We sell hobby aircraft to beginners and travellers, who want aerial pictures from something that goes in a coat pocket or day bag.
We need a foldable GPS camera quadcopter, ready to fly, with its battery.

1. Volume is 100,000 a year. Factory cost, battery included, is to stay within 45 dollars.
2. Take-off mass must be under 250 g, the limit of EU class C0.
3. Folded, with its propellers on, it must fit a pouch of 170 x 155 x 65 mm.
4. One charge must give 21 minutes of hover in still air. It must hold its place in a wind of 7 m/s.
5. It takes 4K pictures and sends a live view to a phone. The pilot must be able to aim the camera anywhere from level to straight down in flight.
6. It must hold position outdoors by satellite, and indoors over a lit floor without it.
7. The user swaps the battery by hand, without tools, and must not be able to connect it upside down. Our service benches supply 7.4 V. The battery must charge from the 5 V USB Micro-B leads that we stock.
8. A hard landing that puts 25 N upward on one foot must leave no lasting bend.
9. It is used dry, from 0 to 40 °C.
10. The customer must be able to replace a broken propeller with one hand key.
11. We are a plastics moulder with a hand assembly line. Our toolroom allows no more than one side slide in a tool. Lookalike parts must be told apart by eye, and no lead may fit a socket where it would do damage.

---

**What 250 g and 21 minutes demand**

1. *Load cases.* At 250 g the craft weighs 2.45 N, so each rotor carries 0.61 N in hover. I set full thrust at 1.1 N a rotor: 4.4 / 2.45 = 1.8 times the weight. That leaves a reserve for wind and climbing. The landing case is 25 N on one foot.

2. *Rotors of 110 mm on folding arms.* A rigid frame in a 155 mm pouch allows rotors of about 77 mm. Hover power rises as diameter falls: 40 W x 110/77 = 57 W. A 16.3 Wh battery would then last 17 minutes, which is too short. Folding arms allow 110 mm rotors, 302 mm wide over the open discs.

3. *Two cells in series.* The 7.4 V supply fixes this. Two 2,200 mAh pouch cells hold 7.4 x 2.2 = 16.3 Wh. At 40 W that is 24 minutes to empty, so 21 minutes uses 86%. The cells weigh 74 g, and there is no mass left for larger ones.

**Folding four arms past each other**

4. *Sideways folding, at two angles.* The arms measure 50 mm from hinge to motor. If all four folded through 108°, the front and rear motor centres would lie 11.5 mm apart, but the cups are 22.4 mm across. Moving the hinges apart would add about 12 mm of hull, and its mass. Instead the front arms fold 108° and the rear arms 131°, so the rear motors lie inboard. The cups then clear each other by 1.6 mm.

5. *The arm is one deep ABS channel.* Two half-height shells, bending separately between their screws, would have about a quarter of the stiffness (2 x 1/8). The arm is therefore 13.4 mm wide, with 2 mm side walls, and is 8.6 mm high in front and 10.6 at the rear. A cover carrying the leg closes it from below. The foot stands about 46 mm beyond the shoulder's rim, so 25 N x 46 mm over the front arm's estimated 51 mm³ gives 23 MPa. ABS yields at about 40.

6. *Hinge and detent.* Each arm turns on a hollow post of the lower hull, with 0.15 mm of play, between shoulder plates that leave 0.1 mm. Each motor's reaction torque pushes its arm toward folding, with up to 0.010 N m. The cover ends in a spring tab whose tooth drops into a notch 0.45 mm beyond the stop, so it keeps pressing the arm home. I estimate 0.02 N m of hold on the stop and release at 0.09. ABS creeps, so the hold after long storage has still to be measured.

**Rotors that the owner can repair**

7. *Direct-drive outrunners.* At a figure of merit of 0.6, hover takes about 5.3 W at the shaft. At 10,300 rpm that is 0.005 N m, against 0.007 rated. Full thrust takes about 0.009 N m at 14,000 rpm, against a peak of 0.010, so it is for short bursts. The shaft runs in two 2 x 5 x 2.5 mm ball bearings.

8. *Two folding blades to a rotor.* They are moulded in PA6-GF30, and each turns on an M2 shoulder screw with a 1.5 mm hex socket. At full speed a 0.86 g blade centred 27 mm out pulls about 50 N, which keeps it straight. One diagonal pair of rotors turns the other way so that the torques cancel. Clockwise blades and their arms carry one pip, the others two.

**Aiming the camera with one small servo**

9. *Tilt only.* A stabilised gimbal would add motors, a controller and mass, against both the cost aim and the 250 g. One 2 g servo tilts the head.

10. *The servo lies behind the head.* On the tilt axis, its 17 mm body would reach about 30 mm from the middle, against 18 mm for the cheek. An eight-tooth sector of a 22-tooth gear, an idler of 18 and a pinion of 18 bring the drive forward inside the cheek. A 90° tilt takes 90 x 22/18 = 110° of the servo's 150°.

11. *A torsion spring takes up the backlash.* It turns the head toward level with 1.4 to 3.4 N mm. The drive gives 10 N mm rated, which leaves the rest for friction and the 4 g head.

**A battery that goes in one way**

12. *Slide-in pack.* It measures 34 mm across its body and 36.4 mm over two key rails set above the middle. Upside down, the rails butt on the tail before the contacts meet. A latch in the lid hooks 1 mm behind the top shell. The case is PC-ABS V0, for its flame rating. The cells have 2.2 mm over them, 1.9 under the latch at rest and 1.7 over the thermistor's bead. A tenth of swelling (1.8 mm) doesn't fit at the bead, nor under the pressed latch, which lies at least 0.3 mm lower: the lid needs a pocket over the bead and a latch rooted farther back, and thinner, so that the thumb can still press it. Their 3 mm tabs stand 12.4 and 6.8 mm off the middle, and the board's pads match. With even tabs a cell could be soldered in reversed, which can start a fire; here a reversed cell's tabs miss the pads by 2.6 mm. Pushed more than 2.6 mm aside they would touch them, so a nest at the bench keeps cells and board in line, and a core soldered that far out of line doesn't go into the tray.

13. *Charging.* The pack's board is to step 5 V up for the two cells. Its Micro-B socket will face the hull, so the pack charges outside the craft.

**Holding position, and leads that must not be crossed**

14. *Sensors.* The GPS patch, 2 mm thick, lies under the roof. The compass sits in the nose, about 40 mm from the nearest motor lead. A second camera looks through the belly for indoor hold.

15. *Leads.* The servo plug has 3 ways, the lamps 4, video 5 and GPS 6. On the video module the front camera's plug has 24 and the downward camera's 16. The two lamp leads share a size and a pin-out, so swapping them does no damage. Three phase wires run inside each arm, rise through its eye beside the hinge and lie slack in the shoulder. They are soldered by colour, which saves twelve connector ways.

**Making it**

- Hull, shells, arms, covers, deck and camera housings: injection-moulded ABS. The volume repays the tools, and ABS is cheap and lets radio through. Walls are mostly 1 to 1.2 mm, with draft.
- Nose fascia: the only tool with a slide, for two chin screw holes.
- Feet: TPE. Eye lenses: clear PC. Gears: acetal against PA6.
- Camera faceplate: laser-cut 0.8 mm acrylic, since a flat piece needs no mould.
- Circuit boards: FR4, with reflowed parts. Foam pads: die-cut. Blade screws: cold-headed and thread-rolled. Bias spring: coiled wire.
- Bought: motors, servo, cameras, GPS, compass, video module, aerials, cells, thermistor, power switch, connectors, lamps and the other screws.

**Assembly and service**

1. Screw each motor into its arm, lay the leads, close the cover and push in the foot.
2. Build the camera head, then the geared camera unit with its marks in line. Screw it under the hull.
3. Fit the battery plug and video module, and drop the arms onto their posts.
4. Fit deck and main board; solder and plug the leads.
5. Close the top shell with eight screws from below. They run up the posts and hold hinges and case together.
6. Fit the blades, pips to pips, and slide in the battery.

Removing those eight screws opens the craft. The GPS lead has a loop, so the top can be lifted and unplugged.

**Check against the brief**

- 100,000 a year: not shown. The processes suit it; mould cavities and the line's minutes a craft are still to be worked out.
- 45 dollars: not costed; quotes are needed. The single servo, ABS, soldered phase wires and untooled faceplate serve it.
- Under 250 g: to be tested. I estimate about 248 g with leads and board copper. A 4 mm GPS patch and a roof of 1.2 mm throughout would bring it to 251 g. The 2 mm patch saves 2 g, and the middle of the roof, at 1 mm, saves 0.7: 251 - 2 - 0.7 = 248.3 g. That leaves 1.7 g for the charger's parts and socket, which the model doesn't have yet. The thin patch may weaken reception, and the roof's stiffness has to be tested. Many bought masses are uncertain, so weigh the first article.
- Pouch: met, at 152 x 137 x 56 mm against 170 x 155 x 65, with the blades laid back along the arms.
- 21 minutes: to be tested; the sum leaves 14% in the cells.
- 7 m/s wind: to be tested.
- 4K and live view: to be tested. The camera is a 4K module, but recording at that size through the video module, and the radio's range, are unproven.
- Level to straight down: met, with stops about 4° beyond each end.
- Position hold: to be tested, outdoors and indoors.
- Battery swap, keying and 7.4 V: met.
- Micro-B charging: missed so far. The pack has the opening for the plug, but the charger's circuit, with its socket and the copper that carries off its heat, has still to be laid out, and the model doesn't have it.
- 25 N on a foot: to be tested. The arm's plain section has margin, but sharp corners raise its 23 MPa. The shoulder is unproven: its upper rim takes about 94 N (25 x 62.3 / 16.6), and the stress there has to be calculated.
- 0 to 40 °C: to be tested. I estimate 95 °C at the pack's protection transistors in a long climb, and 110 °C at the charger against a limit of 125. The cells' own heat, and their smaller charge at 0 °C, I have yet to work out.
- One key for the blades: met.
- One slide a tool: met in the layout; some mould shut-offs and gates need the toolmaker's review.
- Lookalike parts: met for the blades and the arms' rotor hands. Front and rear arms, and their leg covers, differ by 2 mm in depth. The two M1.6 screws differ by 1 mm in length, and the two 1.7 mm screws by 2 mm. That is too little for the eye, so the rear arms and covers have a sunk bar moulded in, and the M1.6 x 4 and 1.7 x 6 screws a black finish, which also sets the latter apart from the plain 1.4 x 5. Of these two, the M1.6 is blunt and the 1.7 pointed; the blade screws, also black, have a shoulder and a hex socket. These marks are to be tested on the line.
- Leads: met at the main board's signal sockets and at the video module. Two camera plugs of one size could be swapped there, so the downward camera's pair has 16 ways against 24, and a bar in the middle of each socket keeps the other plug out. Not shown at the GPS module, whose two sockets are only plain blocks so far: their ways must differ.
- Ready to fly: open. No transmitter is in the model yet; the buyer must say whether the 45 dollars cover it.

Weak spots still open:

- A front arm forced against its fold stop yields at about 15 N, barely above a firm hand's 14 N. The 1.2 mm wall round its eye must be thicker.
- A heavy fall can still break an arm; a front one yields at about 44 N on the foot. Whether to sell spare arms is a question for the buyer.
- The bias spring's fatigue life is unproven, as are the power switch's short travel and small current. The spring's life must be reckoned at 1,280 MPa, its stress at full tilt; the switch's maker must confirm 0.25 mm and 0.2 mA.
- Some inside corners of the mouldings are sharp. They need radii before tools are cut.

design.py (build123d, millimetres) builds the pieces and their assembly, and ends with product, the parts list, where each made piece names the folder of its shop programs. Its other words: bodies: what moves as one, the first standing still; joins: how the copies of a body hold; joints: a tree, each at 0 in the pose drawn; after: joints that move first; holds_by: the pair that keeps a setting, or hand, or load; lifted: off the floor for this move; flexible: thin and springy; stops: copies that meet at the end of a range; couples: gears, screws, belts and cables; followers: pushed along until they touch; springs: their two ends; cables: drawn only; order: each copy with the way it comes from, and how far; show: about six seconds of the product at work; comes_out: pulls right out; limbs: a latch, tab or flap that bends as part of its piece; yearly: how many are made in a year; spec: the ratings, loads, sizes and flows of such a product; turn: leaves its place by turning; drives: what moves each axis; balances: it walks, flies, swims or balances. Part 1 of 3:

FILE: design.py
"""Folding GPS camera quadcopter. The nose points to -y, the feet stand on z = 0, and +x is the craft's own left."""

import functools
import math

from build123d import *


# Mouldings
WALL, THIN, DRAFT = 1.2, 1.0, 1.0
SEAM = 40.2  # between top shell and lower hull
LIP_Y, LIP_H, LIP_T = (-9, 25), 1.2, 0.9  # the hull's tongue, which stands behind the top shell's edge along that seam
DOWEL, DOWEL_H, DOWEL_PLAY = 1.2, 1.4, 0.06  # moulded pins that locate one half on the other
PIP, PIP_PITCH = 1.2, 2  # one pip on clockwise blades and their arms, two on the others

# Axes
PIVOT_X, PIVOT_Y, SWEEP, ARM = 50.5, 55.5, 24, 50
FOLD = {-1: 108, 1: 131}  # front, rear
DROP = {-1: 0, 1: 2}  # the rear shoulders lie lower
CORNERS = {"front left": (1, -1), "front right": (-1, -1), "rear left": (1, 1), "rear right": (-1, 1)}
ROTOR_ANGLE = {"front left": 50, "front right": -53, "rear left": -52, "rear right": 41}
BLADE_PIVOT = 5
TILT_Y, TILT_Z, TILT = -79, 21.4, 90

# Thread-forming screws: diameter, pilot, clearance hole, counterbore, boss
SMALL, SMALL_PILOT, SMALL_CLEAR, SMALL_SINK, SMALL_BOSS = 1.4, 1.1, 1.6, 3.1, 3.2
CASE, CASE_PILOT, CASE_CLEAR, CASE_SINK, CASE_BOSS = 1.7, 1.35, 1.9, 3.7, 3.6

# Hull
NOSE, NOSE_HALF, EYE_END, HEAD_HALF, FASCIA_DEPTH = -81.5, 14, -65.8, 30.6, 2.4
HULL_FRONT, STEP, TAIL = -62.5, -32.5, 53
BELLY, BELLY_END, CHEST = 16.2, 50, 30.4
ROOF = [  # y, half width at the seam; x and z of the side's top, the flank's foot, the ridge and the channel's edge; z in the middle
    (-82, 30.6, 30.2, 42.5, 27.0, 44.6, 13.3, 47.6, 9.7, 46.3, 46.4),
    (-66, 30.6, 30.0, 45.3, 27.0, 47.8, 14.0, 50.3, 10.2, 49.0, 49.2),
    (-54, 30.6, 29.9, 47.2, 27.0, 49.5, 14.5, 51.9, 10.5, 50.9, 51.1),
    (-40, 30.6, 29.8, 48.4, 27.0, 50.8, 15.0, 53.5, 10.8, 53.0, 53.3),
    (-31, 30.5, 29.8, 47.4, 26.6, 50.8, 15.2, 54.2, 11.0, 54.2, 54.5),
    (-24, 30.0, 29.4, 45.6, 24.8, 50.6, 15.3, 54.5, 11.0, 54.8, 55.1),
    (-18, 27.2, 26.7, 45.8, 22.9, 50.3, 15.4, 54.8, 11.0, 55.2, 55.5),
    (-8, 24.2, 23.9, 47.0, 22.5, 50.3, 15.5, 55.0, 11.0, 55.4, 55.7),
    (10, 24.2, 23.9, 47.0, 22.5, 50.3, 15.5, 55.1, 11.0, 55.5, 55.8),
    (28, 24.2, 23.8, 46.0, 22.0, 49.2, 15.5, 54.4, 11.0, 54.8, 55.1),
    (42, 24.2, 23.6, 44.4, 21.0, 47.4, 15.4, 52.2, 11.0, 52.6, 52.9),
    (55, 24.2, 23.3, 42.8, 19.8, 45.4, 15.0, 48.7, 11.0, 49.2, 49.5),
]
STATIONS = 34
ROOF_PANEL = (-18, 18, -62, 42)  # the middle of the roof, which is only THIN, for its mass
SCALLOP = [(34, -33), (24.6, -18), (24.9, -4), (34, -4)]  # x, y: the flat behind each side of the head, whose edge rises in an arch
KNUCKLE_Z, BILGE, KEEL_HALF = 27.5, (21.6, 19.5), 18.5
VENT_X, VENT_Y, VENT_PITCH, VENT, VENT_RIM = 20.7, -4.5, 12, (2.6, 7), 0.8
BUTTON_Y, BUTTON_D, BUTTON_NECK, BUTTON_ROOT, SLIT = -22.5, 9, 4, -15, 1.1
BUTTON_UNDER, BUTTON_SEAT, BUTTON_SCREW, BUTTON_GAP, SWITCH_H = 54.2, 50.2, -10.8, 0.4, 5
FASCIA = [(9.8, 46.5), (13.5, 48.1), (27.2, 48.3), (30.2, 45.7), (HEAD_HALF + 0.1, 35.2), (21.5, 32.8), (14.2, 39.5)]  # x, z
BEZEL = [(16.3, 43.0), (17.4, 44.8), (26.2, 45.9), (28.0, 44.6), (28.0, 37.8), (22.0, 35.6)]
BROW = [(10.4, 42.7), (13.4, 44.0), (13.4, 45.9), (10, 44.5)]  # the groove across the nose
EYE_X, EYE_Z, EYE_FLOOR, LENS_D = 22.6, 41.2, -69.6, 5.1
LENS_FLANGE = 6.4
CHIN_SCREW, CHIN_DRAFT = (8, -70), 0.6
CHIN_LEAN = (HULL_FRONT - CHIN_SCREW[1]) * math.tan(math.radians(CHIN_DRAFT))
CHIN_Z = FASCIA[-1][1] + CHIN_LEAN
LEDGE_HALF, LEDGE_FRONT = 14.6, -68.3
BRACKET_SCREWS = [(s * x, y) for x, y in ((12, -65.8), (16.4, -45)) for s in (1, -1)]
BRACKET_DOWELS = [(s * 8, -57) for s in (1, -1)]
HATCH = (-9, 9, -46.5, -39.2)  # air and leads from the camera bracket

# Shoulders and arms, from the pivot: x out along the open arm, y toward the side that it folds to
SHOULDER_R, SHOULDER_TAPER, SHOULDER_ROOT = 9.6, 2.3, {-1: -30, 1: -36}
SHOULDER_TOP, FORK_TOP, FORK_BOTTOM = 46, 42.05, 33.95
ROOT_COLLAR, ROOT_COLLAR_X, ROOT_COLLAR_FOOT = 0.7, 31.8, 33.5  # round the root of each front shoulder
POST_D, POST_TOP, POST_SEAT, POST_DRAFT, POST_PLAY, SLEEVE_D = 5.8, 43, 38.4, 0.55, 0.15, 7.7
POSTS = [(0, 0), (-13.5, -4.6)]  # hinge screw and case screw
SHOULDER_FLOOR = 1.8
FLOOR_RIBS, ROOF_RIBS = (-2.2, -5.5, 2.2), (3.7, 6)  # y of the ribs between which the arm's eye lies
STATUS_LAMP, LAMP_SEAT = (-22, 5.2), 32.2
ARM_HALF, ARM_TOP, ARM_BOTTOM, ARM_SEAM, ARM_WALL, HEEL = 6.7, 42, 34, 37, 1.1, 7
TOP_BEVEL, BOTTOM_BEVEL, HEEL_HALF, HEEL_START = 1.5, 0.6, 7.5, -2.3
CHANNEL_HALF, EYE_ROOM, COVER_PLAY = 4.7, 5.5, 0.1  # the arm is one deep channel, and its cover lies between the side walls
LEAD_R, LEAD_ANGLE, LEAD_SLOT = 4.7, 110, (1.2, 3.2)  # the motor's leads rise through the eye's top, and swing to either side of the shoulder's line as it folds
ARM_DECK, ARM_STEP = 42.6, {-1: (11, 15), 1: (11, 20.5)}  # the arm's back steps down, aslant, to pass under the shoulder
ARM_SCREWS, ARM_SCREW_SEAT, ARM_SPIGOT = (26.5, 34), 35.2, 0.8
PROPS = [(7.2, 5.8), (-6.4, -6.4)]  # where ribs from the hinge sleeve end, behind the faces that meet the stops
BRACES, BRACE_FOOT = [PROPS[0], (20, -5.4), (30.2, 5.4), (37, -5.4)], 38.3  # a zigzag of ribs against twisting
CUP_R, CUP_TOP, CUP_BOTTOM, WELL_R, MOTOR_Z = 11.2, 45.3, 30.4, 9.9, 39.5
LEG = [(ARM_SEAM, -1.2, 11.5, 4.1), (CUP_BOTTOM, -1, 10.9, 3.9), (1.8, 2.1, 8.5, 2.8)]  # z, from, to, half width
LEG_BEVEL, FOOT_X, FOOT_D = 1.4, 5.3, 4.6
FOOT_STEM = 2.4  # with a barb inside the leg
TAB_TIP, TAB_ROOT, TAB_HALF, TAB_T, DETENT = 7.9, 23.5, 4.4, 1.5, 1  # lets go at about 0.09 N m
PRELOAD = 0.45  # each notch lies so far beyond its stop: with the hinge's play taken up, the tab stays bent 0.25 and presses the arm on stop and upper shoulder with 1.3 N

# Outrunner 1503 and blades
CAN_R, MOTOR_H = 9.3, 11.5
MOTOR_PCD, MOTOR_SCREW = 12, 1.6  # three M1.6 in the base
BOSS_D, BOSS_H, HEAD_D, HEAD_H = 6.4, 3.5, 4.4, 1.2
SHANK_D, SHANK_H, THREAD_D, THREAD_PITCH, THREAD_L = 3, 2.3, 2, 0.4, 2.8  # M2 shoulder screw
BLADE = [  # from the pivot: x; y of the leading and the trailing edge; their heights over the motor; thickness; camber
    (2.3, 1.7, -1.7, 2.4, 1.7, 1.6, 0.1),
    (5, 2.6, -2.8, 2.8, 1.4, 1.5, 0.15),
    (9, 4.2, -5.2, 3.3, 1.1, 1.4, 0.35),
    (14, 5.8, -8.4, 3.6, 0.2, 1.3, 0.6),
    (20, 6.4, -9.8, 3.6, -0.9, 1.25, 0.75),
    (28, 6.0, -8.8, 3.0, -0.8, 1.2, 0.7),
    (38, 4.8, -6.4, 2.3, 0.0, 1.1, 0.5),
    (46, 3.3, -4.7, 1.7, 0.4, 1.0, 0.3),
    (49.8, 1.2, -3.9, 1.3, 0.6, 0.9, 0.15),
]
BLADE_STATIONS, BLADE_EDGE = 18, 0.65  # a land that fills

# Camera head and bracket, from the tilt axis
HEAD = [(11.9, 9, 3), (0, 9.6, 110), (-11.9, 9, 3), (-12.3, 0, 90), (-11.9, -9, 3), (0, -9.6, 110), (11.9, -9, 3), (12.3, 0, 90)]
FACE, BACK, PLATE_INSET, PLATE_T, LENS_X, BARREL_D = 8, 8.7, 1.8, 0.8, -5.2, 7  # M7 lens barrel
FACEPLATE_INSET, LENS_HOLE = PLATE_INSET + 0.15, BARREL_D + 0.4
TRUNNION_D, TRUNNION_BORE, PEG, PEG_END, COLLAR_X = 5, 2.2, 3, 10.2, 12.6
SEAT_PLAY = 0.08  # trunnions and idler, greased, in seats that are tuned in the tool
HEAD_SCREWS, HEAD_DOWELS = [(4.5, 3.1), (4.5, -3.1)], [(-7.2, 7.7), (-7.2, -7.7)]
SENSOR_BACK, HOLDER = 1.6, 8.4
STOP_R = 4.8  # the sector's corners meet the cheek about 4 degrees beyond each end of the tilt
ARBOR_D, ARBOR_X = 4.2, (-15.7, -13.85)  # the hollow trunnion's end carries the bias spring
SPRING_WIRE, SPRING_R, SPRING_PITCH, SPRING_X, SPRING_LEG, TANG_R, TANG = 0.3, 2.45, 0.32, -15.5, 6.2, 0.45, 0.7
SPRING_TURNS, SPRING_WINDUP = 4, 65  # whole turns, and the degrees that it is wound up on fitting: 1.4 N mm with the camera level, 3.4 when it looks down
CHEEK_R, CHEEK_IN, CHEEK_OUT, CHEEK_SCREW, BRACKET_HALF, BRACKET_WALL = 7.7, 12.8, 18.2, (15.5, -5.3), 21.3, 11
BRACKET_TOP, BRACKET_END = CHEST - TILT_Z, STEP - 0.4 - TILT_Y
SOLE, SOLE_RAMP = -5.6, (12, 26)  # the cover rises to the hull's belly
COVER_SCREW, COVER_DOWEL = (16.4, 41.3), (18.9, 12.3)
MODULE, SECTOR_TEETH, SECTOR_CUT, GEAR_TEETH, GEAR_X, GEAR_W, AXLE_D = 0.5, 22, 8, 18, 14.3, 2.4, 2
IDLER_Y = MODULE * (SECTOR_TEETH + GEAR_TEETH) / 2
SERVO_Y = IDLER_Y + MODULE * GEAR_TEETH
SERVO_W, SERVO_L, SERVO_H, SERVO_FACE, SPLINE_D, SPLINE_FLAT = 8.2, 16, 17, 12.6, 3, 1.1  # 2 g servo
FLOW_Y, FLOW_W = 39.3, 7  # downward camera

# Battery
PACK_HALF, PACK_FRONT, PACK_END, PACK_BOTTOM, PACK_SEAM, PACK_TOP, PACK_PLAY = 17, -30.7, 61, 17.7, 31, 39.9, 0.3
PACK_LEAD_IN, GRIP_Z, GRIP_RIBS = 1.2, 26.5, (55.4, 57.6, 59.8)
KEY_HALF, KEY_Z = 18.2, (29.6, 32)  # a rail on each side, above the pack's middle: upside down it butts on the tail
CELL_T, CELL_W, CELL_L, CELL_Y, CELL_Z, TERRACE = 9, 31, 62, -16.5, PACK_BOTTOM + THIN, 3
CELL_TOP, CELL_END = CELL_Z + 2 * CELL_T, CELL_Y + CELL_L  # 2.2 under the lid: the cells may swell by a tenth
FOAM_T, FOAM_R, FOAM, FOAM_AT, BUMPER = 3, 1, (6, 44), (10, 13), (28, 8)
PACK_SCREWS, PACK_SCREW_SEAT = [(s * x, y) for x, y in ((12.4, -23.6), (12.2, 56.2)) for s in (1, -1)], 28.8
PACK_BOARD, BOARD_T = (-15.4, 15.4, -29.5, -16.2), 1.0
THERMISTOR, THERMISTOR_PADS, THERMISTOR_PITCH, CHARGE_LAMP = (3.4, 8), (3.4, -17.4), 1.6, (-8.4, -28.2)
LATCH_ROOT, LATCH_HALF, LATCH_T, LATCH_FACE, LATCH_HOOK, LATCH_TRAVEL = 38, 8, 1.3, TAIL - WALL - 0.2, 1, 3.4  # a tab in the lid, 5 N under the thumb
RAIL_X, GUIDE_X, GUIDE_TOP = 10, PACK_HALF + 0.25, 24
SOCKET_W, SOCKET_L, SOCKET_H, CONTACT_Z, CONTACT_PITCH = 12, 6.4, 5.6, 34, 2.5
PLUG_FACE, PLUG_SCREW, PLUG_EAR_Z = PACK_FRONT - 0.2, (9.3, -34.6), 35.8
CELL_PADS, CELL_PAD_Y = {1: 12.4, -1: -6.8}, -19.3  # plus and minus, unevenly off the middle, so that a reversed cell's tabs miss them

# Electronics
DECK_Z, DECK_T, DECK_END, BOARD_Z = PACK_TOP + PACK_PLAY, 1.1, 46, 42.3
MAIN_BOARD = (-22.6, 22.6, -31, 35)
BOARD_TOP = BOARD_Z + BOARD_T
BOARD_SCREWS = [(s * 20.3, y) for y in (-24, 28) for s in (1, -1)]
PHASE_X, PHASE_PITCH, PHASE_Y = 11.8, 3.6, {-1: -28.8, 1: 32.8}
SUPPLY_PAD = (3.2, -28.5)
SOCKETS = {"servo": (18.75, -8.5), "nose lamps": (18.75, -0.5), "status lamps": (18.75, 8), "video": (-18.75, -7.5), "gps": (-18.75, 7)}
WAYS = {"servo": 3, "nose lamps": 4, "status lamps": 4, "video": 5, "gps": 6}  # only leads with the same pin-out share a size
SH_DEPTH, SH_HEIGHT, SH_POCKET, SH_MATED = 2.9, 4.25, 3.2, 6.3  # JST SH, top entry, 1.0 pitch
SOCKET_TOP, AERIAL_SOCKET, BAROMETER = BOARD_TOP + SH_MATED, (0, 31.5), (-9, -6)
GPS_Y, GPS_Z, GPS_SCREW_X, MODULE_T = 12, 49.6, 10.8, 0.8
COMPASS, COMPASS_Y = (10, 8), -75.2  # in the nose, 40 from the nearest lead that carries motor current
VIDEO_Y, VIDEO_Z, VIDEO_SCREW_X, VIDEO_CAN = -51.8, 36.3, 16, (1, -1.8)
CAMERA_SOCKETS = [(x, VIDEO_Y + 7.2) for x in (-5, 3)]
CAMERA_SOCKET, DOWNWARD_SOCKET = (6.6, 2.6, 0.9), (5.0, 2.6, 0.9)  # 24 and 16 ways, so that the cameras' leads can't be swapped
AERIAL_X, AERIAL_Y = 8.3, 42.5

CUT = Mode.SUBTRACT
ON_BASE = (Align.CENTER, Align.CENTER, Align.MIN)


# Drafted shapes

def lean(height, degrees=DRAFT):
    return abs(height) * math.tan(math.radians(degrees))


def rect(x0, x1, y0, y1, r=0):
    return [(x0, y0, r), (x1, y0, r), (x1, y1, r), (x0, y1, r)]


def centred(x, y, w, h, r=0):
    return rect(x - w / 2, x + w / 2, y - h / 2, y + h / 2, r)


def bevelled(x0, x1, half, bevel):
    """A rectangle about the x axis with its corners cut off."""
    side = [(x0, half - bevel), (x0 + bevel, half), (x1 - bevel, half), (x1, half - bevel)]
    return [*[(x, -y) for x, y in side], *reversed(side)]


def both_sides(half):
    return [*half, *[(-c[0], *c[1:]) for c in reversed(half)]]


def inset_corners(corners, inset):
    """The corners (x, y, radius) of an outline after every side has moved in by inset."""
    points = [Vector(c[0], c[1]) for c in corners]
    turn = math.copysign(1, sum(a.cross(b).Z for a, b in zip(points, points[1:] + points[:1])))
    moved = []
    for k, corner in enumerate(corners):
        u, v = (points[k] - points[k - 1]).normalized(), (points[(k + 1) % len(points)] - points[k]).normalized()
        point = points[k] + Vector(-u.Y - v.Y, u.X + v.X) * (turn * inset / (1 + u.dot(v)))
        radius = corner[2] if len(corner) > 2 else 0
        moved.append((point.X, point.Y, radius and max(radius - inset * math.copysign(1, u.cross(v).Z * turn), 0.4)))
    return moved


def outline(corners, inset=0.0):
    """A closed wire of lines and corner arcs."""
    corners = inset_corners(corners, inset)
    points, bends, edges = [Vector(c[0], c[1]) for c in corners], [], []
    for k, (point, corner) in enumerate(zip(points, corners)):
        u, v = (points[k - 1] - point).normalized(), (points[(k + 1) % len(points)] - point).normalized()
        half, r = math.acos(u.dot(v)) / 2, corner[2]
        bends.append((point + u * (r / math.tan(half)), point + (u + v).normalized() * (r / math.sin(half) - r), point + v * (r / math.tan(half)), r))
    for bend, after in zip(bends, bends[1:] + bends[:1]):
        if bend[3]:
            edges.append(Edge.make_three_point_arc(*bend[:3]))
        if (after[0] - bend[2]).length > 1e-5:
            edges.append(Edge.make_line(bend[2], after[0]))
    return Wire(edges)


def lofted(sections, plane=Plane.XY):
    """A ruled solid through (height, corners, inset)."""
    return Solid.make_loft([outline(corners, inset).moved(plane.location * Pos(0, 0, z)) for z, corners, inset in sections], ruled=True)


def stack(corners, levels, plane=Plane.XY):
    """One outline at several (height, inset): draft and bevels in one solid."""
    return lofted([(z, corners, inset) for z, inset in levels], plane)


def drafted(corners, root, tip, degrees=DRAFT, inset=0.0, plane=Plane.XY):
    """An outline drawn from root to tip, narrowing on its way."""
    return stack(corners, [(root, inset), (tip, inset + lean(tip - root, degrees))], plane)


def rib(x0, x1, y0, y1, root, tip):
    """A rib that has its size at the tip and thickens toward the root."""
    return drafted(rect(x0, x1, y0, y1), tip, root, -0.6)


def brace(start, end, thick, root, tip):
    """A rib between two places in plan."""
    way = Vector(end) - Vector(start)
    return rib(0, way.length, -thick / 2, thick / 2, root, tip).moved(Location(start, math.degrees(math.atan2(way.Y, way.X))))


def turned(profile, x=0, y=0, plane=Plane.XY):
    """A profile of (radius, height) turned about the upright through x, y."""
    face = Face(Wire.make_polygon([(r, 0, z) for r, z in profile]))
    return Solid.revolve(face, 360, Axis.Z).moved(plane.location * Pos(x, y))


def peg(x, y, d, root, tip, degrees=0.6, plane=Plane.XY):
    """A boss, or the pin that cores a hole: d at its tip, thicker at its root."""
    return turned([(0, root), (d / 2 + lean(tip - root, degrees), root), (d / 2, tip), (0, tip)], x, y, plane)


def bore(x, y, d, start, end, plane=Plane.XY):
    return peg(x, y, d, start, end, 0, plane)


def pilot(x, y, d, mouth, end, plane=Plane.XY, degrees=0.0):
    """The hole for a thread-forming screw, with its lead-in; d halfway down."""
    way, more = math.copysign(1, end - mouth), lean(end - mouth, degrees) / 2
    return turned([(0, mouth - way * 0.01), (d / 2 + 0.2, mouth - way * 0.01), (d / 2 + more, mouth + way * 0.3), (d / 2 - more, end), (0, end)], x, y, plane)


def dowel(x, y, root, tip, plane=Plane.XY):
    """A locating pin with its lead-in."""
    way, r = math.copysign(1, tip - root), DOWEL / 2
    return turned([(0, root - way * 0.2), (r, root - way * 0.2), (r, tip - way * 0.3), (r - 0.2, tip), (0, tip)], x, y, plane)


def pips(count, x, z):
    """The mark of a rotor's hand: a row of low cones along x, on a face at about z."""
    return [turned([(0, z - 0.3), (PIP / 2 + 0.1, z - 0.3), (PIP / 2 - 0.2, z + 0.3), (0, z + 0.3)], x + k * PIP_PITCH) for k in range(count)]


def evenly(rows, count):
    """Rows at even steps of their first column, on curves that never overshoot the given ones."""
    steps = [b[0] - a[0] for a, b in zip(rows, rows[1:])]
    rates = [[(v - u) / h for u, v in zip(a, b)] for a, b, h in zip(rows, rows[1:], steps)]
    slopes = [rates[0], *([2 * p * q / (p + q) if p * q > 0 else 0 for p, q in zip(a, b)] for a, b in zip(rates, rates[1:])), rates[-1]]
    out = []
    for i in range(count):
        s, k = i * sum(steps) / (count - 1), 0
        while k < len(steps) - 1 and s > steps[k]:
            s, k = s - steps[k], k + 1
        t, h = s / steps[k], steps[k]
        out.append([(1 + 2 * t) * (1 - t) ** 2 * a + t * (1 - t) ** 2 * h * p + t * t * (3 - 2 * t) * b + t * t * (t - 1) * h * q for a, b, p, q in zip(rows[k], rows[k + 1], slopes[k], slopes[k + 1])])
    return out


def polar(r, degrees):
    return r * math.cos(math.radians(degrees)), r * math.sin(math.radians(degrees))


def pivot_place(side, end):
    return Location((side * PIVOT_X, end * PIVOT_Y, 0), end * SWEEP if side > 0 else 180 - end * SWEEP)


def hand(side, end):
    """1 where an arm folds anticlockwise and its rotor turns clockwise, seen from above; -1 for the mirrored pair."""
    return -side * end


def from_pivot(side, end, x, y, z=0):
    return tuple((pivot_place(side, end) * Pos(x, y * hand(side, end), z)).position)


def at_shoulders(shapes):
    """shapes(end), drawn from the pivot, on all four shoulders."""
    return [(s if hand(*corner) > 0 else s.mirror(Plane.XZ)).moved(pivot_place(*corner)) for corner in CORNERS.values() for s in shapes(corner[1])]


# Hull skins

def hull_rows():
    """The stations of the hull, each with the factor by which its side wall slants in plan."""
    rows = evenly(ROOF, STATIONS)
    near = [(rows[max(k - 1, 0)], rows[min(k + 1, STATIONS - 1)]) for k in range(STATIONS)]
    return [(row, math.hypot(1, (b[1] - a[1]) / (b[0] - a[0]))) for row, (a, b) in zip(rows, near)]


def hull_section(y, corners, blend):
    """A section across the hull; with blend, its creases are rounded."""
    points = [Vector(c[0], y, c[1]) for c in corners]
    if not blend:
        return Wire.make_polygon(points)
    bends = [(p + (a - p).normalized() * blend, p, p + (b - p).normalized() * blend) for a, p, b in zip(points, points[1:], points[2:])]
    middle, edges, last = len(bends) // 2, [], points[0]
    for k, bend in enumerate(bends):
        if k == middle:
            bend = (last, bend[1], bends[k + 1][0])
        elif k != middle + 1:
            edges.append(Edge.make_line(last, bend[0]))
        edges.append(Edge.make_bezier(*bend))
        last = bend[2]
    return Wire([*edges, Edge.make_line(last, points[-1]), Edge.make_line(points[-1], points[0])])


def scallops(way, inset):
    """For the skin above (1) or below (-1) the seam."""
    cut = stack(SCALLOP, [(SEAM + way * height, -inset - height * math.tan(math.radians(2))) for height in (-8, 22)])
    return [cut, cut.mirror(Plane.YZ)]


@functools.cache
def roof(inset=0.0):
    """The top shell's skin, or the room inset within it; both run on below the seam."""
    sections = []
    for (y, half, x1, z1, x2, z2, x3, z3, x4, z4, z5), slant in hull_rows():
        low, more = SEAM - 3 - 3 * inset, inset * (slant - 1)
        side = [(half + (half - x1) * (SEAM - low) / (z1 - SEAM) - more, low), (x1 - more, z1), (x2 - more / 2, z2), (x3, z3), (x4, z4)]
        corners = both_sides(side)
        corners.insert(len(side), (0, z5 if inset else 2 * z5 - z4))
        sections.append(hull_section(y, inset_corners(corners, inset), 0 if inset else 0.8))
    return Solid.make_loft(sections).cut(*scallops(1, inset))


@functools.cache
def tub(inset=0.0):
    """The lower hull's skin, or the room inset within it; both run on above the seam."""
    sections = []
    for (y, half, *_), slant in hull_rows():
        high, more = SEAM + 3 + 3 * inset, inset * (slant - 1)
        side = [(half + lean(high - SEAM, 1.5) - more, high), (half - lean(SEAM - KNUCKLE_Z, 1.5) - more, KNUCKLE_Z), BILGE, (KEEL_HALF, BELLY - 0.6)]
        sections.append(hull_section(y, inset_corners(both_sides(side), inset), 0))
    return Solid.make_loft(sections).cut(*scallops(-1, inset))


def nose_plan(back, end):
    """The plan behind the nose's three faces, moved back square to them."""
    slope = (EYE_END - NOSE) / (HEAD_HALF - NOSE_HALF)
    corners = inset_corners(both_sides([(NOSE_HALF, NOSE), (45, NOSE + slope * (45 - NOSE_HALF)), (45, end + back)]), back)
    return [c[:2] for c in corners]


def roof_bounds(inset=0.0):
    """What trims the roof: the fascia's seat in front and the tail."""
    return drafted(nose_plan(FASCIA_DEPTH - 4 * bool(inset), TAIL - inset), SEAM - bool(inset), 60)


def tub_bounds(inset=0.0):
    """What trims the tub, seen from the side: front wall, chest, step, belly and tail."""
    top = SEAM + 3 * inset
    side = [(HULL_FRONT - lean(top - SEAM), top), (HULL_FRONT + lean(SEAM - CHEST), CHEST), (STEP, CHEST), (STEP + lean(CHEST - BELLY), BELLY),
            (BELLY_END, BELLY), (TAIL - lean(SEAM - KNUCKLE_Z), KNUCKLE_Z), (TAIL + lean(top - SEAM), top)]
    return stack(side, [(-40, inset), (40, inset)], Plane.YZ)


def jowls(inset=0.0):
    """The facets that carry the fascia's lower edge back to the front shoulders."""
    inner, rear, upper = Vector(FASCIA[5][0], HULL_FRONT, CHEST), Vector(HEAD_HALF, HULL_FRONT + 6, CHEST), Vector(HEAD_HALF, HULL_FRONT, FASCIA[4][1] - 0.5)
    facet = drafted(centred(0, 0, 26, 26), -inset, 8, 0, plane=Plane((inner + rear + upper) / 3, z_dir=(rear - inner).cross(upper - inner)))
    return [facet, facet.mirror(Plane.YZ)]


def shoulder_plan(end):
    half = lambda x: (SHOULDER_R - x * math.sin(math.radians(SHOULDER_TAPER))) / math.cos(math.radians(SHOULDER_TAPER))
    root = SHOULDER_ROOT[end]
    return [(root, -half(root)), (SHOULDER_R, -half(SHOULDER_R), SHOULDER_R), (SHOULDER_R, half(SHOULDER_R), SHOULDER_R), (root, half(root))]


def upper_shoulder(end, inset=0.0):
    top = SHOULDER_TOP - DROP[end] - inset
    if inset:
        return drafted(shoulder_plan(end), SEAM - 1, top, 2, inset)
    return stack(shoulder_plan(end), [(SEAM, 0), (top - 1.3, lean(top - 1.3 - SEAM)), (top, 1.0)])


def lower_shoulder(end, inset=0.0):
    bottom = CHEST - DROP[end] + inset
    return stack(shoulder_plan(end), [(SEAM + inset, inset), (bottom + 1.5 - inset / 2, inset + lean(SEAM - bottom - 1.5)), (bottom, inset / 2 + 1.6)])


def root_collars(tip):
    """The bead round the root of each front shoulder, from the seam up or down to tip."""
    knee = tip - math.copysign(1, tip - SEAM)
    grown = stack(shoulder_plan(-1), [(SEAM, -ROOT_COLLAR), (knee, lean(knee - SEAM) - ROOT_COLLAR), (tip, 0.3)]).moved(pivot_place(1, -1))
    collar = grown & drafted(rect(HEAD_HALF - 1, ROOT_COLLAR_X, HULL_FRONT, STEP + 5), SEAM, tip + tip - knee)
    return [collar, collar.mirror(Plane.YZ)]


def seam_tongues():
    """They run down the hull's sides where the hand grips them."""
    inside = roof_row(0)[1] - WALL
    tongue = rib(inside - LIP_T - 0.08, inside - 0.08, *LIP_Y, BILGE[1], SEAM + LIP_H).fuse(rib(inside - 0.5, inside + 0.5, *LIP_Y, BILGE[1], SEAM)) & tub(WALL / 2)
    return [tongue, tongue.mirror(Plane.YZ)]


def fold_wall(end, y):
    """x of the wall that the folded arm's side lies against."""
    angle = math.radians(FOLD[end])
    return (y * math.cos(angle) - ARM_HALF) / math.sin(angle)


def fork_plan(end):
    """The room that the arm sweeps: it ends at the heel's stop and at the fold stop."""
    angle = math.radians(FOLD[end])
    return [(-HEEL, -14), (14, -14), (14, 14), (fold_wall(end, 14), 14), (-HEEL, (ARM_HALF - HEEL * math.sin(angle)) / math.cos(angle))]


def lower_fork(end):
    floor = FORK_BOTTOM - DROP[end]
    return stack(fork_plan(end), [(floor, lean(ARM_SEAM - floor) - 0.02), (SEAM + 1, -lean(SEAM + 1 - ARM_SEAM) - 0.02)])


def upper_fork(end):
    return drafted(fork_plan(end), SEAM - 1, FORK_TOP - DROP[end], inset=-0.15)


def detent_tooth(end, near, far, top, play=0.0):
    """Flanks of 45 degrees, from DETENT under the lower fork's rim up to top above it."""
    rim, half = FORK_BOTTOM - DROP[end], 0.25 + play
    flanks = both_sides([(half - play, rim - DETENT - play), (half + DETENT + top, rim + top)])
    return drafted(flanks, near, far, 0, plane=Plane.YZ)


def detent_notches(end):
    notch = detent_tooth(end, TAB_TIP - 0.5, SHOULDER_R + 1.5, 0.4, 0.02)
    return [notch.moved(Rot(0, 0, degrees) * Pos(0, beyond, 0)) for degrees, beyond in ((0, -PRELOAD), (FOLD[end], PRELOAD))]


def pack_bay():
    """The mouth in the tail: narrow below, wide above for the pack's key rails, and with a ramp in the belly's edge."""
    mouth = lambda half, low: drafted(rect(-half, half, BELLY_END - 4, TAIL + 3), low, SEAM + 1, -0.6)
    ramp = [(BELLY_END - 3.3, PACK_BOTTOM + 0.1), (BELLY_END + 0.5, BELLY + 0.55), (TAIL, BELLY + 0.55), (TAIL, PACK_BOTTOM + 0.1)]
    return [mouth(GUIDE_X - 0.15, BELLY + WALL), mouth(KEY_HALF + PACK_PLAY, KEY_Z[0] - PACK_PLAY), drafted(ramp, -PACK_HALF, PACK_HALF, 0, plane=Plane.YZ)]


def vents():
    """Three in each flank, with bevelled rims."""
    cuts = []
    for y in (VENT_Y + k * VENT_PITCH for k in range(3)):
        x2, z2, x3, z3 = roof_row(y)[4:8]
        slope = (z3 - z2) / (x2 - x3)
        flank = Plane((VENT_X, y, z2 + (x2 - VENT_X) * slope), x_dir=(1, 0, -slope), z_dir=(slope, 0, 1))
        rim = lofted([(-VENT_RIM, centred(0, 0, VENT[0] - 0.6, VENT[1] - 0.4, 0.6), 0), (0.3, centred(0, 0, VENT[0] + 1.6, VENT[1] + 3.2, 0.8), 0)], flank)
        cuts.append(drafted(centred(VENT_X, y, *VENT, 0.8), 46.5, 56, -1.5, 0.1).fuse(rim))
    return [*cuts, *[cut.mirror(Plane.YZ) for cut in cuts]]


def keyhole(gap, low, end):
    """The outline of the power button and its neck, with a gap round it."""
    half = BUTTON_NECK / 2 + gap
    return bore(0, BUTTON_Y, BUTTON_D + 2 * gap, low, 58).fuse(drafted(rect(-half, half, BUTTON_Y, end), low, 58, 0))


def roof_row(y):
    return min(evenly(ROOF, 138), key=lambda row: abs(row[0] - y))


def roof_height(y):
    return roof_row(y)[-1]


def roof_ribs(end):
    """They stiffen an upper shoulder and bear on the arm's eye; between the outer pair, behind the post, the motor's leads swing."""
    top, fork, (inner, outer) = SHOULDER_TOP - DROP[end], FORK_TOP - DROP[end], ROOF_RIBS
    starts = [(POSTS[1][0] + POST_D / 2 + 0.4, -outer), (-16, outer), (0.8, -inner), (0.8, inner)]
    ribs = [*[rib(x, SHOULDER_R, y - 0.45, y + 0.45, top, fork) for x, y in starts], rib(0.4, 1.3, -outer, outer, top, POST_TOP - DROP[end] + 0.2)]
    over_stops = drafted(centred(0, 0, 50, 26), SEAM - 2, SEAM, 0).cut(drafted(fork_plan(end), SEAM - 3, SEAM + 1, 0, 0.3))
    return [(shape & upper_shoulder(end, WALL / 2)).cut(over_stops) for shape in ribs]


def tail_gussets():
    """They back the tail wall where the battery's latch hooks behind it."""
    foot, head = TAIL - WALL + 0.4, TAIL - 8
    web = drafted([(foot, SEAM + 0.2), (foot, roof_height(foot) - 0.8), (head, roof_height(head) - 0.8)], -20, 20, 0, plane=Plane.YZ)
    return [web & rib(x - THIN / 2, x + THIN / 2, head - 1, TAIL, 56, SEAM) for x in (-LATCH_HALF - 0.5, 0, LATCH_HALF + 0.5)]


def make_top_shell():
    with BuildPart() as room:
        add(roof(WALL) & roof_bounds(WALL))
        add(roof(WALL).moved(Pos(0, 0, WALL - THIN)) & drafted(rect(*ROOF_PANEL), SEAM + 2, 60))
        add(at_shoulders(lambda end: [upper_shoulder(end, WALL)]))
    with BuildPart() as shell:
        add(roof() & roof_bounds())
        add(at_shoulders(lambda end: [upper_shoulder(end)]))
        add(root_collars(SHOULDER_TOP + ROOT_COLLAR))
        add(room.part, mode=CUT)
        add(at_shoulders(lambda end: [upper_fork(end)] * (FORK_TOP - DROP[end] > SEAM + 0.1)), mode=CUT)
        add([*at_shoulders(roof_ribs), *tail_gussets()])
        add([*vents(), keyhole(SLIT, BUTTON_SEAT, BUTTON_ROOT + WALL + 0.2)], mode=CUT)
        # Bosses for the hinge, case, fascia, GPS and button screws
        add(at_shoulders(lambda end: [peg(*at, CASE_BOSS - 0.1, SHOULDER_TOP - DROP[end] - WALL / 2, POST_SEAT + WALL - DROP[end], DRAFT) for at in POSTS]))
        add(at_shoulders(lambda end: [pilot(*at, CASE_PILOT, POST_SEAT + WALL - DROP[end], SHOULDER_TOP - DROP[end] - THIN, degrees=0.7) for at in POSTS]), mode=CUT)
        for (x, y), foot, depth in (CHIN_SCREW, CHIN_Z + WALL, 5.5), ((GPS_SCREW_X, GPS_Y), GPS_Z, 4.8):
            add([peg(s * x, y, SMALL_BOSS, roof_height(y) - 0.9, foot) for s in (1, -1)])
            add([pilot(s * x, y, SMALL_PILOT, foot, foot + depth) for s in (1, -1)], mode=CUT)
        ceiling = roof_height(BUTTON_SCREW) - WALL
        add([peg(0, BUTTON_SCREW, SMALL_BOSS, ceiling + 0.4, BUTTON_SEAT), rib(-2, 2, BUTTON_ROOT + WALL + 0.3, BUTTON_SCREW - 1.4, ceiling + 0.4, BUTTON_SEAT)])
        add(pilot(0, BUTTON_SCREW, SMALL_PILOT, BUTTON_SEAT, ceiling + 0.3), mode=CUT)
    return shell.part


def make_power_button():
    """A cap on a springy neck, flush with the roof."""
    half, foot = BUTTON_NECK / 2, BUTTON_SEAT - WALL
    with BuildPart() as button:
        add(keyhole(0, BUTTON_UNDER, BUTTON_ROOT + WALL) & roof())
        add(bore(0, BUTTON_Y, BUTTON_D, BUTTON_UNDER - 0.5, BUTTON_UNDER))
        add(turned([(0, -0.3), (0.5, -0.3), (1.1, 0.3), (0, 0.3)]).moved(Pos(0, BUTTON_Y, roof_height(BUTTON_Y))), mode=CUT)
        # The stem that presses the switch, and the cranked tail for the screw
        add(peg(0, BUTTON_Y, 1.8, BUTTON_UNDER, BOARD_TOP + SWITCH_H + BUTTON_GAP))
        more = lean(BUTTON_UNDER - foot, 0.6)
        add(lofted([(foot, rect(-half - more, half + more, BUTTON_ROOT + more, BUTTON_ROOT + WALL + more), 0), (BUTTON_UNDER, rect(-half, half, BUTTON_ROOT, BUTTON_ROOT + WALL), 0)]))
        with BuildSketch(Plane.XY.offset(foot)):
            add(Face(outline([(-half, BUTTON_ROOT + WALL), (half, BUTTON_ROOT + WALL), (half, BUTTON_SCREW + half, 1.5), (-half, BUTTON_SCREW + half, 1.5)])))
            with Locations((0, BUTTON_SCREW)):
                Circle(SMALL_CLEAR / 2, mode=CUT)
        extrude(amount=WALL)
    return button.part


def post_sinks():
    return at_shoulders(lambda end: [peg(*at, CASE_SINK - 0.1, CHEST - DROP[end] - 1, POST_SEAT - DROP[end]) for at in POSTS])


def shoulder_fittings(end):
    """Inside a lower shoulder: both stops, a gusset from the heel's stop to the case post, the detent's track, and the thicker floor, ribs and collar under the arm."""
    floor, rim = CHEST - DROP[end] + WALL / 2, FORK_BOTTOM - DROP[end]
    wall = lambda y, back: tuple(Vector(fold_wall(end, y), y) + Vector(polar(back, FOLD[end] + 90)))[:2]
    edge = SHOULDER_R - 0.1
    stops = [drafted(rect(-HEEL - WALL, -HEEL + 0.2, -edge, -1.5), SEAM, floor, -0.6),
             drafted([wall(5.6, -0.2), wall(edge + 2, -0.2), wall(edge + 2, WALL), wall(5.6, WALL)], SEAM, floor, -0.6)]
    last = polar(SHOULDER_R + 0.3, FOLD[end] + 10)
    track = drafted([(0, 0), (0, edge - 0.4), (last[0], edge - 0.2), last], floor, rim, 0).cut(peg(0, 0, 2 * (SHOULDER_R - WALL) + 0.1, rim + 1, floor - 1))
    ribs = [*[rib(-HEEL - WALL / 2, SHOULDER_R, y - 0.6, y + 0.6, floor, rim) for y in FLOOR_RIBS], rib(fold_wall(end, edge) - 5, -4.2, 6.4, edge + 2, floor, rim),
            rib(-18.5, SHOULDER_R, -edge - 2, edge + 2, floor, CHEST - DROP[end] + SHOULDER_FLOOR)]
    gusset = rib(POSTS[1][0] + POST_D / 2 - 0.9, -HEEL - WALL / 2, FLOOR_RIBS[1] - 1, FLOOR_RIBS[1] + 1, floor, FORK_TOP - DROP[end] - 0.3)
    return [*[shape & lower_shoulder(end, WALL / 3) for shape in (*stops, track, *ribs)], gusset, peg(0, 0, SLEEVE_D, floor, rim)]


def posts(end):
    top, foot = POST_TOP - DROP[end], CHEST - DROP[end] + WALL / 2
    return [turned([(0, foot), (POST_D / 2, foot), (POST_D / 2 - lean(top - foot, POST_DRAFT), top - 0.3), (POST_D / 2 - 0.35, top), (0, top)], *at) for at in POSTS]


def ledge_room():
    """Over the ledge that carries the camera bracket, the front wall has its draft the other way round."""
    return drafted(rect(-LEDGE_HALF, LEDGE_HALF, LEDGE_FRONT - 1, HULL_FRONT + 2), CHEST + WALL, SEAM + 1, -0.6)


def make_lower_hull():
    floor, chest = BELLY + WALL, CHEST + WALL
    with BuildPart() as room:
        add((tub(WALL) & tub_bounds(WALL)).cut(*jowls(WALL)))
        add(at_shoulders(lambda end: [lower_shoulder(end, WALL)]))
    with BuildPart() as hull:
        add((tub() & tub_bounds()).cut(*jowls()))
        add(at_shoulders(lambda end: [lower_shoulder(end)]))
        add(root_collars(ROOT_COLLAR_FOOT))
        add(drafted(rect(-LEDGE_HALF, LEDGE_HALF, LEDGE_FRONT, HULL_FRONT + 1, 0.8), chest, CHEST))
        add(room.part, mode=CUT)
        add(ledge_room(), mode=CUT)
        add(rib(-LEDGE_HALF - 0.3, LEDGE_HALF + 0.3, HULL_FRONT + 0.25, HULL_FRONT + WALL + 0.05, chest - 0.4, SEAM))
        add(seam_tongues())
        add(at_shoulders(shoulder_fittings))
        add(at_shoulders(lambda end: [lower_fork(end), *detent_notches(end)]), mode=CUT)
        add(at_shoulders(posts))
        add(post_sinks(), mode=CUT)
        add(at_shoulders(lambda end: [peg(*at, CASE_SINK, POST_TOP - DROP[end] + 1, POST_SEAT + WALL - DROP[end]) for at in POSTS]), mode=CUT)
        add(at_shoulders(lambda end: [bore(*at, CASE_CLEAR, CHEST, POST_TOP) for at in POSTS]), mode=CUT)
        # The battery's floor rails, stops and side guides, and webs that brace the hull's sides
        add([rib(s * RAIL_X - 0.5, s * RAIL_X + 0.5, STEP + 0.8, BELLY_END - 1, floor - 0.4, PACK_BOTTOM) for s in (1, -1)])
        add([rib(s * RAIL_X - 1.5, s * RAIL_X + 1.5, STEP + 0.7, PACK_FRONT + 0.04, floor - 0.5, KNUCKLE_Z) for s in (1, -1)])
        guide = rib(GUIDE_X, GUIDE_X + 0.9, STEP + 0.8, TAIL, floor - 0.4, GUIDE_TOP) & tub_bounds(WALL / 2)
        web = [(22.6, SEAM - 1), (GUIDE_X + 0.5, GUIDE_TOP - 0.3), (GUIDE_X + 0.5, floor - 0.3), (KEEL_HALF, floor - 0.3), (BILGE[0] - 0.6, BILGE[1] + 0.2), (23.2, KNUCKLE_Z), (23.5, SEAM - 1)]
        webs = [drafted(web, -y - 2, -y + 2, 0, plane=Plane.XZ) & rib(15, 26, y - 0.4, y + 0.4, BELLY, SEAM) for y in (-7, 11)]
        ties = [rib(GUIDE_X + 0.4, x, y - 1.1, y + 1.1, floor - 0.3, GUIDE_TOP - 0.3) & tub(WALL / 2) for x, y in BOARD_SCREWS[::2]]
        add([side for shape in (guide, *webs, *ties) for side in (shape, shape.mirror(Plane.YZ))])
        add(pack_bay(), mode=CUT)
        # Bosses for the deck, the video module and the battery plug; holes for the bracket and the status lamps
        add([peg(x, y, CASE_BOSS - 0.2, floor - 0.4, DECK_Z, 0.55) & tub(WALL / 2) for x, y in BOARD_SCREWS])
        add([rib(x, x + math.copysign(5, x), y - 0.9, y + 0.9, floor, DECK_Z - 1) & tub(WALL / 2) for x, y in BOARD_SCREWS if y > 0])
        add([pilot(x, y, CASE_PILOT, DECK_Z, DECK_Z - 7) for x, y in BOARD_SCREWS], mode=CUT)
        for (x, y), top in ((VIDEO_SCREW_X, VIDEO_Y), VIDEO_Z), (PLUG_SCREW, PLUG_EAR_Z):
            add([peg(s * x, y, SMALL_BOSS, chest - 0.4, top) for s in (1, -1)])
            add([pilot(s * x, y, SMALL_PILOT, top, chest - 0.35) for s in (1, -1)], mode=CUT)
        add([bore(x, y, SMALL_CLEAR, CHEST - 1, chest + 1) for x, y in BRACKET_SCREWS], mode=CUT)
        add([bore(x, y, DOWEL + DOWEL_PLAY, CHEST - 1, chest + 1) for x, y in BRACKET_DOWELS], mode=CUT)
        add(drafted(rect(*HATCH, 1.5), CHEST - 1, chest + 1, 0), mode=CUT)
        add([peg(*from_pivot(s, 1, *STATUS_LAMP)[:2], 5, CHEST - DROP[1] + WALL / 2, LAMP_SEAT) for s in (1, -1)])
        add([peg(*from_pivot(s, 1, *STATUS_LAMP)[:2], 3.1, LAMP_SEAT + 1, CHEST - DROP[1] - 1) for s in (1, -1)], mode=CUT)
    return hull.part


# Nose

def fascia_body(inset=0.0):
    """The fascia's outside, or the room inset within it, which is open to the rear."""
    prism = drafted(both_sides(FASCIA), -HULL_FRONT + 0.1 - bool(inset), -NOSE + 2, CHIN_DRAFT, inset, Plane.XZ)
    return prism & drafted(nose_plan(inset * 1.5, HULL_FRONT + 20), 28, 52, 0)


def fascia_bevel(side):
    """What is left when the rim of the nose's right (-1), middle (0) or left (1) face is bevelled."""
    slope = (EYE_END - NOSE) / (HEAD_HALF - NOSE_HALF)
    face = lambda x: NOSE + slope * (side * x - NOSE_HALF) * abs(side)
    return Solid.make_loft([Wire.make_polygon([(x, face(x) + depth, z) for x, z, _ in inset_corners(both_sides(FASCIA), inset)]) for depth, inset in ((-0.1, 1.0), (1.6, -0.5), (70, -0.5))], ruled=True)


def shell_seat():
    """Where the top shell lies behind the fascia."""
    above = drafted(both_sides([(36, 52), (36, SEAM - 0.1), (25, SEAM - 0.1), (24, SEAM + 1.2)]), -HULL_FRONT - 2, -NOSE, CHIN_DRAFT, 0, Plane.XZ)
    return above & drafted(nose_plan(FASCIA_DEPTH - 0.05, HULL_FRONT + 20), 28, 54, 0)


def eye_bowls(more=0.0):
    return [turned([(0, -EYE_FLOOR - more), (2.9 + more, -EYE_FLOOR - more), (3.7 + more, -EYE_FLOOR + 8), (0, -EYE_FLOOR + 8)], s * EYE_X, EYE_Z, Plane.XZ) for s in (1, -1)]

def make_nose_fascia():
    recess = 0.55
    with BuildPart() as fascia:
        add(fascia_body())
        for side in (-1, 0, 1):
            add(fascia_bevel(side), mode=Mode.INTERSECT)
        add(fascia_body(WALL), mode=CUT)
        add(shell_seat(), mode=CUT)
        add([peg(s * EYE_X, EYE_Z, 8.6, -NOSE, -EYE_FLOOR - THIN, DRAFT, Plane.XZ) & drafted(nose_plan(THIN, HULL_FRONT + 20), 28, 52, 0) for s in (1, -1)])
        for s in (1, -1):
            rim, island = (drafted([(s * x, z, 1.6) for x, z in BEZEL], -NOSE, -HULL_FRONT, draft, inset, Plane.XZ) for draft, inset in ((1.5, -0.5), (-1.5, 0.9)))
            add(rim.cut(island).cut(drafted(nose_plan(recess, HULL_FRONT + 20), 28, 52, 0)), mode=CUT)
        add(eye_bowls(), mode=CUT)
        add([bore(s * EYE_X, EYE_Z, LENS_D + 0.1, -EYE_FLOOR - 2, -EYE_FLOOR + 1, Plane.XZ) for s in (1, -1)], mode=CUT)
        add([bore(s * EYE_X, EYE_Z, LENS_FLANGE + 0.2, -EYE_FLOOR - THIN, -EYE_FLOOR - 3, Plane.XZ) for s in (1, -1)], mode=CUT)
        add(stack(both_sides(BROW), [(-NOSE + 0.1, 0), (-NOSE - recess, 0.6)], Plane.XZ), mode=CUT)
        # Two ribs on the chin line the compass up
        add([drafted(centred(s * (COMPASS[0] / 2 + 0.6), CHIN_Z + WALL + 0.2, THIN, 1.6), -NOSE - THIN, -COMPASS_Y - COMPASS[1] / 2, CHIN_DRAFT, plane=Plane.XZ) for s in (1, -1)])
        add([bore(s * CHIN_SCREW[0], CHIN_SCREW[1], SMALL_CLEAR, CHIN_Z - 1, CHIN_Z + 2) for s in (1, -1)], mode=CUT)
    return fascia.part


def make_eye_lens():
    r, room, straight = LENS_D / 2, 1.55, 3.0
    with BuildPart() as lens:
        with BuildSketch(Plane.XZ):
            with BuildLine():
                Polyline((r - 0.04, straight), (r, 0), (LENS_FLANGE / 2, 0), (LENS_FLANGE / 2, -THIN), (room, -THIN), (room - 0.02, straight - 0.6), (0.8, straight + 0.4), (0, straight + 0.4), (0, straight + 1.8))
                TangentArc((0, straight + 1.8), (r - 0.04, straight), tangent=(1, 0))
            make_face()
        revolve(axis=Axis.Z)
    return lens.part


# Arms

ARM_PLAN = [(-HEEL, -ARM_HALF, 0.8), (ARM - 6, -ARM_HALF), (ARM - 6, ARM_HALF), (-HEEL, ARM_HALF, ARM_HALF)]
HEEL_PLAN = [(-HEEL, -HEEL_HALF, 0.6), (HEEL_START, -ARM_HALF - 0.05), (HEEL_START, -3), (-HEEL + 0.01, -3)]
CHANNEL_PLAN = [(WALL - HEEL, -5.8), (-1, -CHANNEL_HALF), (ARM - 6, -CHANNEL_HALF), (ARM - 6, CHANNEL_HALF), (6.5, CHANNEL_HALF), (3.5, EYE_ROOM), (WALL - HEEL, EYE_ROOM, EYE_ROOM)]
MOTOR_HOLES = [polar(MOTOR_PCD / 2, 120 * k) for k in range(3)]
CUP_FLOOR = MOTOR_Z - WALL


def beam(face, bevel):
    """The arm's beam, from the mould's parting to its bevelled top or bottom face."""
    knee = face - math.copysign(bevel, face - ARM_SEAM)
    return stack(ARM_PLAN, [(ARM_SEAM, 0), (knee, lean(knee - ARM_SEAM, 1.5)), (face, bevel)])


def leg(inset=0.0):
    rows = [(z + (inset if z > CUP_BOTTOM else 0 if z == CUP_BOTTOM else 1.8 * inset), bevelled(ARM + a, ARM + b, w, LEG_BEVEL), inset) for z, a, b, w in LEG]
    return lofted(rows)


def arm_step(end, inset=0.0):
    """What the arm's back gives up to pass under the shoulder."""
    far, near = ARM_STEP[end]
    run = (near - far) / 2
    step = [(-20, -2 * ARM_HALF), (far - run, -2 * ARM_HALF), (near + run, 2 * ARM_HALF), (-20, 2 * ARM_HALF)]
    return drafted(step, ARM_TOP - DROP[end] - inset, ARM_DECK + 1, -25, -inset * 0.7)


def channel(end, inset=ARM_WALL):
    """The room in the beam, open below; a smaller inset reaches into its walls."""
    return drafted(CHANNEL_PLAN, ARM_BOTTOM - DROP[end] - 0.5, ARM_DECK - inset, 0.6, (inset - ARM_WALL) / 2).cut(arm_step(end, inset))


def arm_room(end, inset=ARM_WALL):
    """The channel and the space under the motor's floor."""
    floor = MOTOR_Z - inset * WALL / ARM_WALL
    return channel(end, inset).cut(peg(ARM, 0, 2 * (WELL_R + inset), CUP_TOP, floor)).fuse(peg(ARM, 0, 2 * (CUP_R - inset - 0.1), ARM_SEAM - inset, floor, 2))


def sleeve_bore(end):
    """It follows the post's taper, and has a lead-in below."""
    bottom, top = ARM_BOTTOM - DROP[end], ARM_TOP - DROP[end] + 0.01
    r = lambda z: (POST_D + POST_PLAY) / 2 - lean(z - (CHEST - DROP[end] + WALL / 2), POST_DRAFT)
    return turned([(0, bottom - 0.01), (r(bottom) + 0.3, bottom - 0.01), (r(bottom + 0.3), bottom + 0.3), (r(top), top), (0, top)])


def lead_slot(end):
    """Its upper edge is flared, so that the leads bend over it gently."""
    top = ARM_TOP - DROP[end]
    return stack(centred(LEAD_R, 0, *LEAD_SLOT, 0.5), [(top - ARM_WALL - 0.1, 0), (top - 0.4, -0.02), (top + 0.01, -0.3)]).rotate(Axis.Z, LEAD_ANGLE)


@functools.cache
def arm(end):
    top, bottom, boss_foot = ARM_TOP - DROP[end], ARM_BOTTOM - DROP[end], ARM_SCREW_SEAT + THIN - DROP[end]
    z, _, reach, half = LEG[0]
    with BuildPart() as part:
        add(beam(ARM_DECK, TOP_BEVEL).cut(arm_step(end)))
        add(beam(bottom, BOTTOM_BEVEL).cut(peg(ARM, 0, 2 * CUP_R + 0.1, bottom - 1, ARM_SEAM + 1)))
        add([drafted(HEEL_PLAN, ARM_SEAM, face, 0.6) for face in (top, bottom)])
        add(turned([(0, ARM_SEAM), (CUP_R, ARM_SEAM), (CUP_R - 0.15, CUP_TOP - 0.25), (CUP_R - 0.35, CUP_TOP), (0, CUP_TOP)], ARM))
        add(stack(bevelled(ARM + 5, ARM + reach, half, LEG_BEVEL), [(z, 0), (CUP_TOP - 0.5, 0.45)]))
        add(lofted([(ARM_DECK - 0.4, rect(ARM - 13, ARM - 6, -5.3, 5.3), 0), (CUP_TOP - 0.6, rect(ARM - 10.6, ARM - 6, -4.4, 4.4), 0)]))
        add(peg(ARM, 0, 2 * WELL_R, CUP_TOP + 1, MOTOR_Z), mode=CUT)
        add(arm_room(end), mode=CUT)
        # Props and braces, which leave room under them for the leads; hinge sleeve, screw bosses, and holes for the motor's screws, shaft and leads
        props = [brace((0, 0), prop, 1.2, ARM_DECK, foot) for prop, foot in zip(PROPS, (BRACE_FOOT - DROP[end], bottom + BOTTOM_BEVEL))]
        braces = [brace(a, b, 0.9, ARM_DECK, BRACE_FOOT - DROP[end] * (a == PROPS[0])) for a, b in zip(BRACES, BRACES[1:])]
        add([shape & channel(end, ARM_WALL / 2) for shape in (*props, *braces)])
        add(peg(0, 0, SLEEVE_D, top - 0.5, bottom))
        add([sleeve_bore(end), lead_slot(end)], mode=CUT)
        add([peg(x, 0, SMALL_BOSS, ARM_DECK - 0.5, boss_foot) for x in ARM_SCREWS])
        add([pilot(x, 0, SMALL_PILOT, boss_foot, boss_foot + 5) for x in ARM_SCREWS], mode=CUT)
        add([bore(ARM + x, y, MOTOR_SCREW + 0.2, CUP_FLOOR - 0.5, MOTOR_Z + 1) for x, y in MOTOR_HOLES], mode=CUT)
        add(bore(ARM, 0, 5, CUP_FLOOR - 0.5, MOTOR_Z + 1), mode=CUT)
        add(drafted(rect(ARM - 9.6, ARM - 5.6, -1.8, 1.8, 0.6), CUP_FLOOR - 0.5, MOTOR_Z + 1, 0), mode=CUT)
    return part.part


def rear_bar(face, way):
    """The mark of the rear arms and their covers: a bar sunk in a face that looks up (1) or down (-1), between the screws."""
    return drafted(centred(sum(ARM_SCREWS) / 2, 0, 1.2, 6), face + way * 0.1, face - way * 0.3, 15)


def marked_arm(end, count):
    with BuildPart() as part:
        add(arm(end))
        add(pips(count, ARM - 14.5 - (count - 1) * PIP_PITCH, ARM_DECK), mode=CUT)
        if end > 0:
            add(rear_bar(ARM_DECK, 1), mode=CUT)
    return part.part


def cover_room(end, inset=ARM_WALL):
    r, floor, half = CUP_R - inset, CUP_BOTTOM + inset, CHANNEL_HALF - COVER_PLAY - inset * 0.85
    cup = turned([(0, ARM_SEAM + inset), (r, ARM_SEAM + inset), (r - 0.3, floor + 0.5), (r - 0.8, floor), (0, floor)], ARM)
    trough = drafted(rect(TAB_ROOT - 1, ARM - 6, -half, half), ARM_SEAM + inset, ARM_BOTTOM - DROP[end] + TAB_T * inset / ARM_WALL, 0.6)
    return trough.fuse(cup, leg(inset) & peg(ARM, 0, 2 * r - 0.9, ARM_SEAM + 2, 0, 0))


def tab_room(end):
    """Over the detent tab, where the cover's side walls run out."""
    top = ARM_BOTTOM - DROP[end] + TAB_T
    return drafted([(-2 * ARM_HALF, top), (TAB_ROOT, top), (TAB_ROOT + 1.5, ARM_SEAM + 0.5), (-2 * ARM_HALF, ARM_SEAM + 0.5)], -ARM_HALF, ARM_HALF, 0, plane=Plane.XZ)


def cover_sinks(end):
    return [*[peg(x, 0, SMALL_SINK, ARM_BOTTOM - DROP[end] - 1, ARM_SCREW_SEAT - DROP[end]) for x in ARM_SCREWS],
            *[peg(ARM + x, y, 3.5, CUP_BOTTOM - 1, CUP_FLOOR - THIN) for x, y in MOTOR_HOLES[1:]]]


@functools.cache
def arm_cover(end):
    bottom, seat, half = ARM_BOTTOM - DROP[end], ARM_SCREW_SEAT - DROP[end], CHANNEL_HALF - COVER_PLAY
    with BuildPart() as part:
        add(stack(rect(TAB_ROOT, ARM - 6, -half, half), [(ARM_SEAM, 0), (bottom, lean(ARM_SEAM - bottom, 0.6))]))
        add(turned([(0, ARM_SEAM), (CUP_R, ARM_SEAM), (CUP_R - 0.25, CUP_BOTTOM + 0.9), (CUP_R - 1.1, CUP_BOTTOM), (0, CUP_BOTTOM)], ARM))
        add(leg())
        add([cover_room(end), tab_room(end)], mode=CUT)
        # The cover's end is the detent tab
        add(drafted(rect(TAB_TIP, TAB_ROOT + 0.5, -TAB_HALF, TAB_HALF, 0.4), bottom + TAB_T, bottom, 0))
        add(detent_tooth(end, TAB_TIP, SHOULDER_R - 0.1, 0.3))
        # Screw wells, whose mouths take the arm's bosses, and the foot's hole
        add([peg(x, 0, SMALL_SINK + 1.9, bottom + 0.5, seat + THIN + ARM_SPIGOT) for x in ARM_SCREWS])
        add([peg(x, 0, SMALL_BOSS + 0.1, ARM_SEAM + 1, seat + THIN, 4) for x in ARM_SCREWS], mode=CUT)
        add([peg(ARM + x, y, 5.4, CUP_BOTTOM + 0.5, CUP_FLOOR) for x, y in MOTOR_HOLES[1:]])
        add(cover_sinks(end), mode=CUT)
        add([bore(x, 0, SMALL_CLEAR, bottom, ARM_SEAM + 1) for x in ARM_SCREWS], mode=CUT)
        add([bore(ARM + x, y, MOTOR_SCREW + 0.2, ARM_SEAM - 1, MOTOR_Z) for x, y in MOTOR_HOLES[1:]], mode=CUT)
        add(bore(ARM + FOOT_X, 0, FOOT_STEM, 0, 6), mode=CUT)
        if end > 0:
            add(rear_bar(bottom, -1), mode=CUT)
    return part.part


def mirrored(shape):
    with BuildPart() as part:
        add(shape)
        mirror(about=Plane.XZ, mode=Mode.REPLACE)
    return part.part


def make_front_left_arm():
    return marked_arm(-1, 1)


def make_front_right_arm():
    return mirrored(marked_arm(-1, 2))
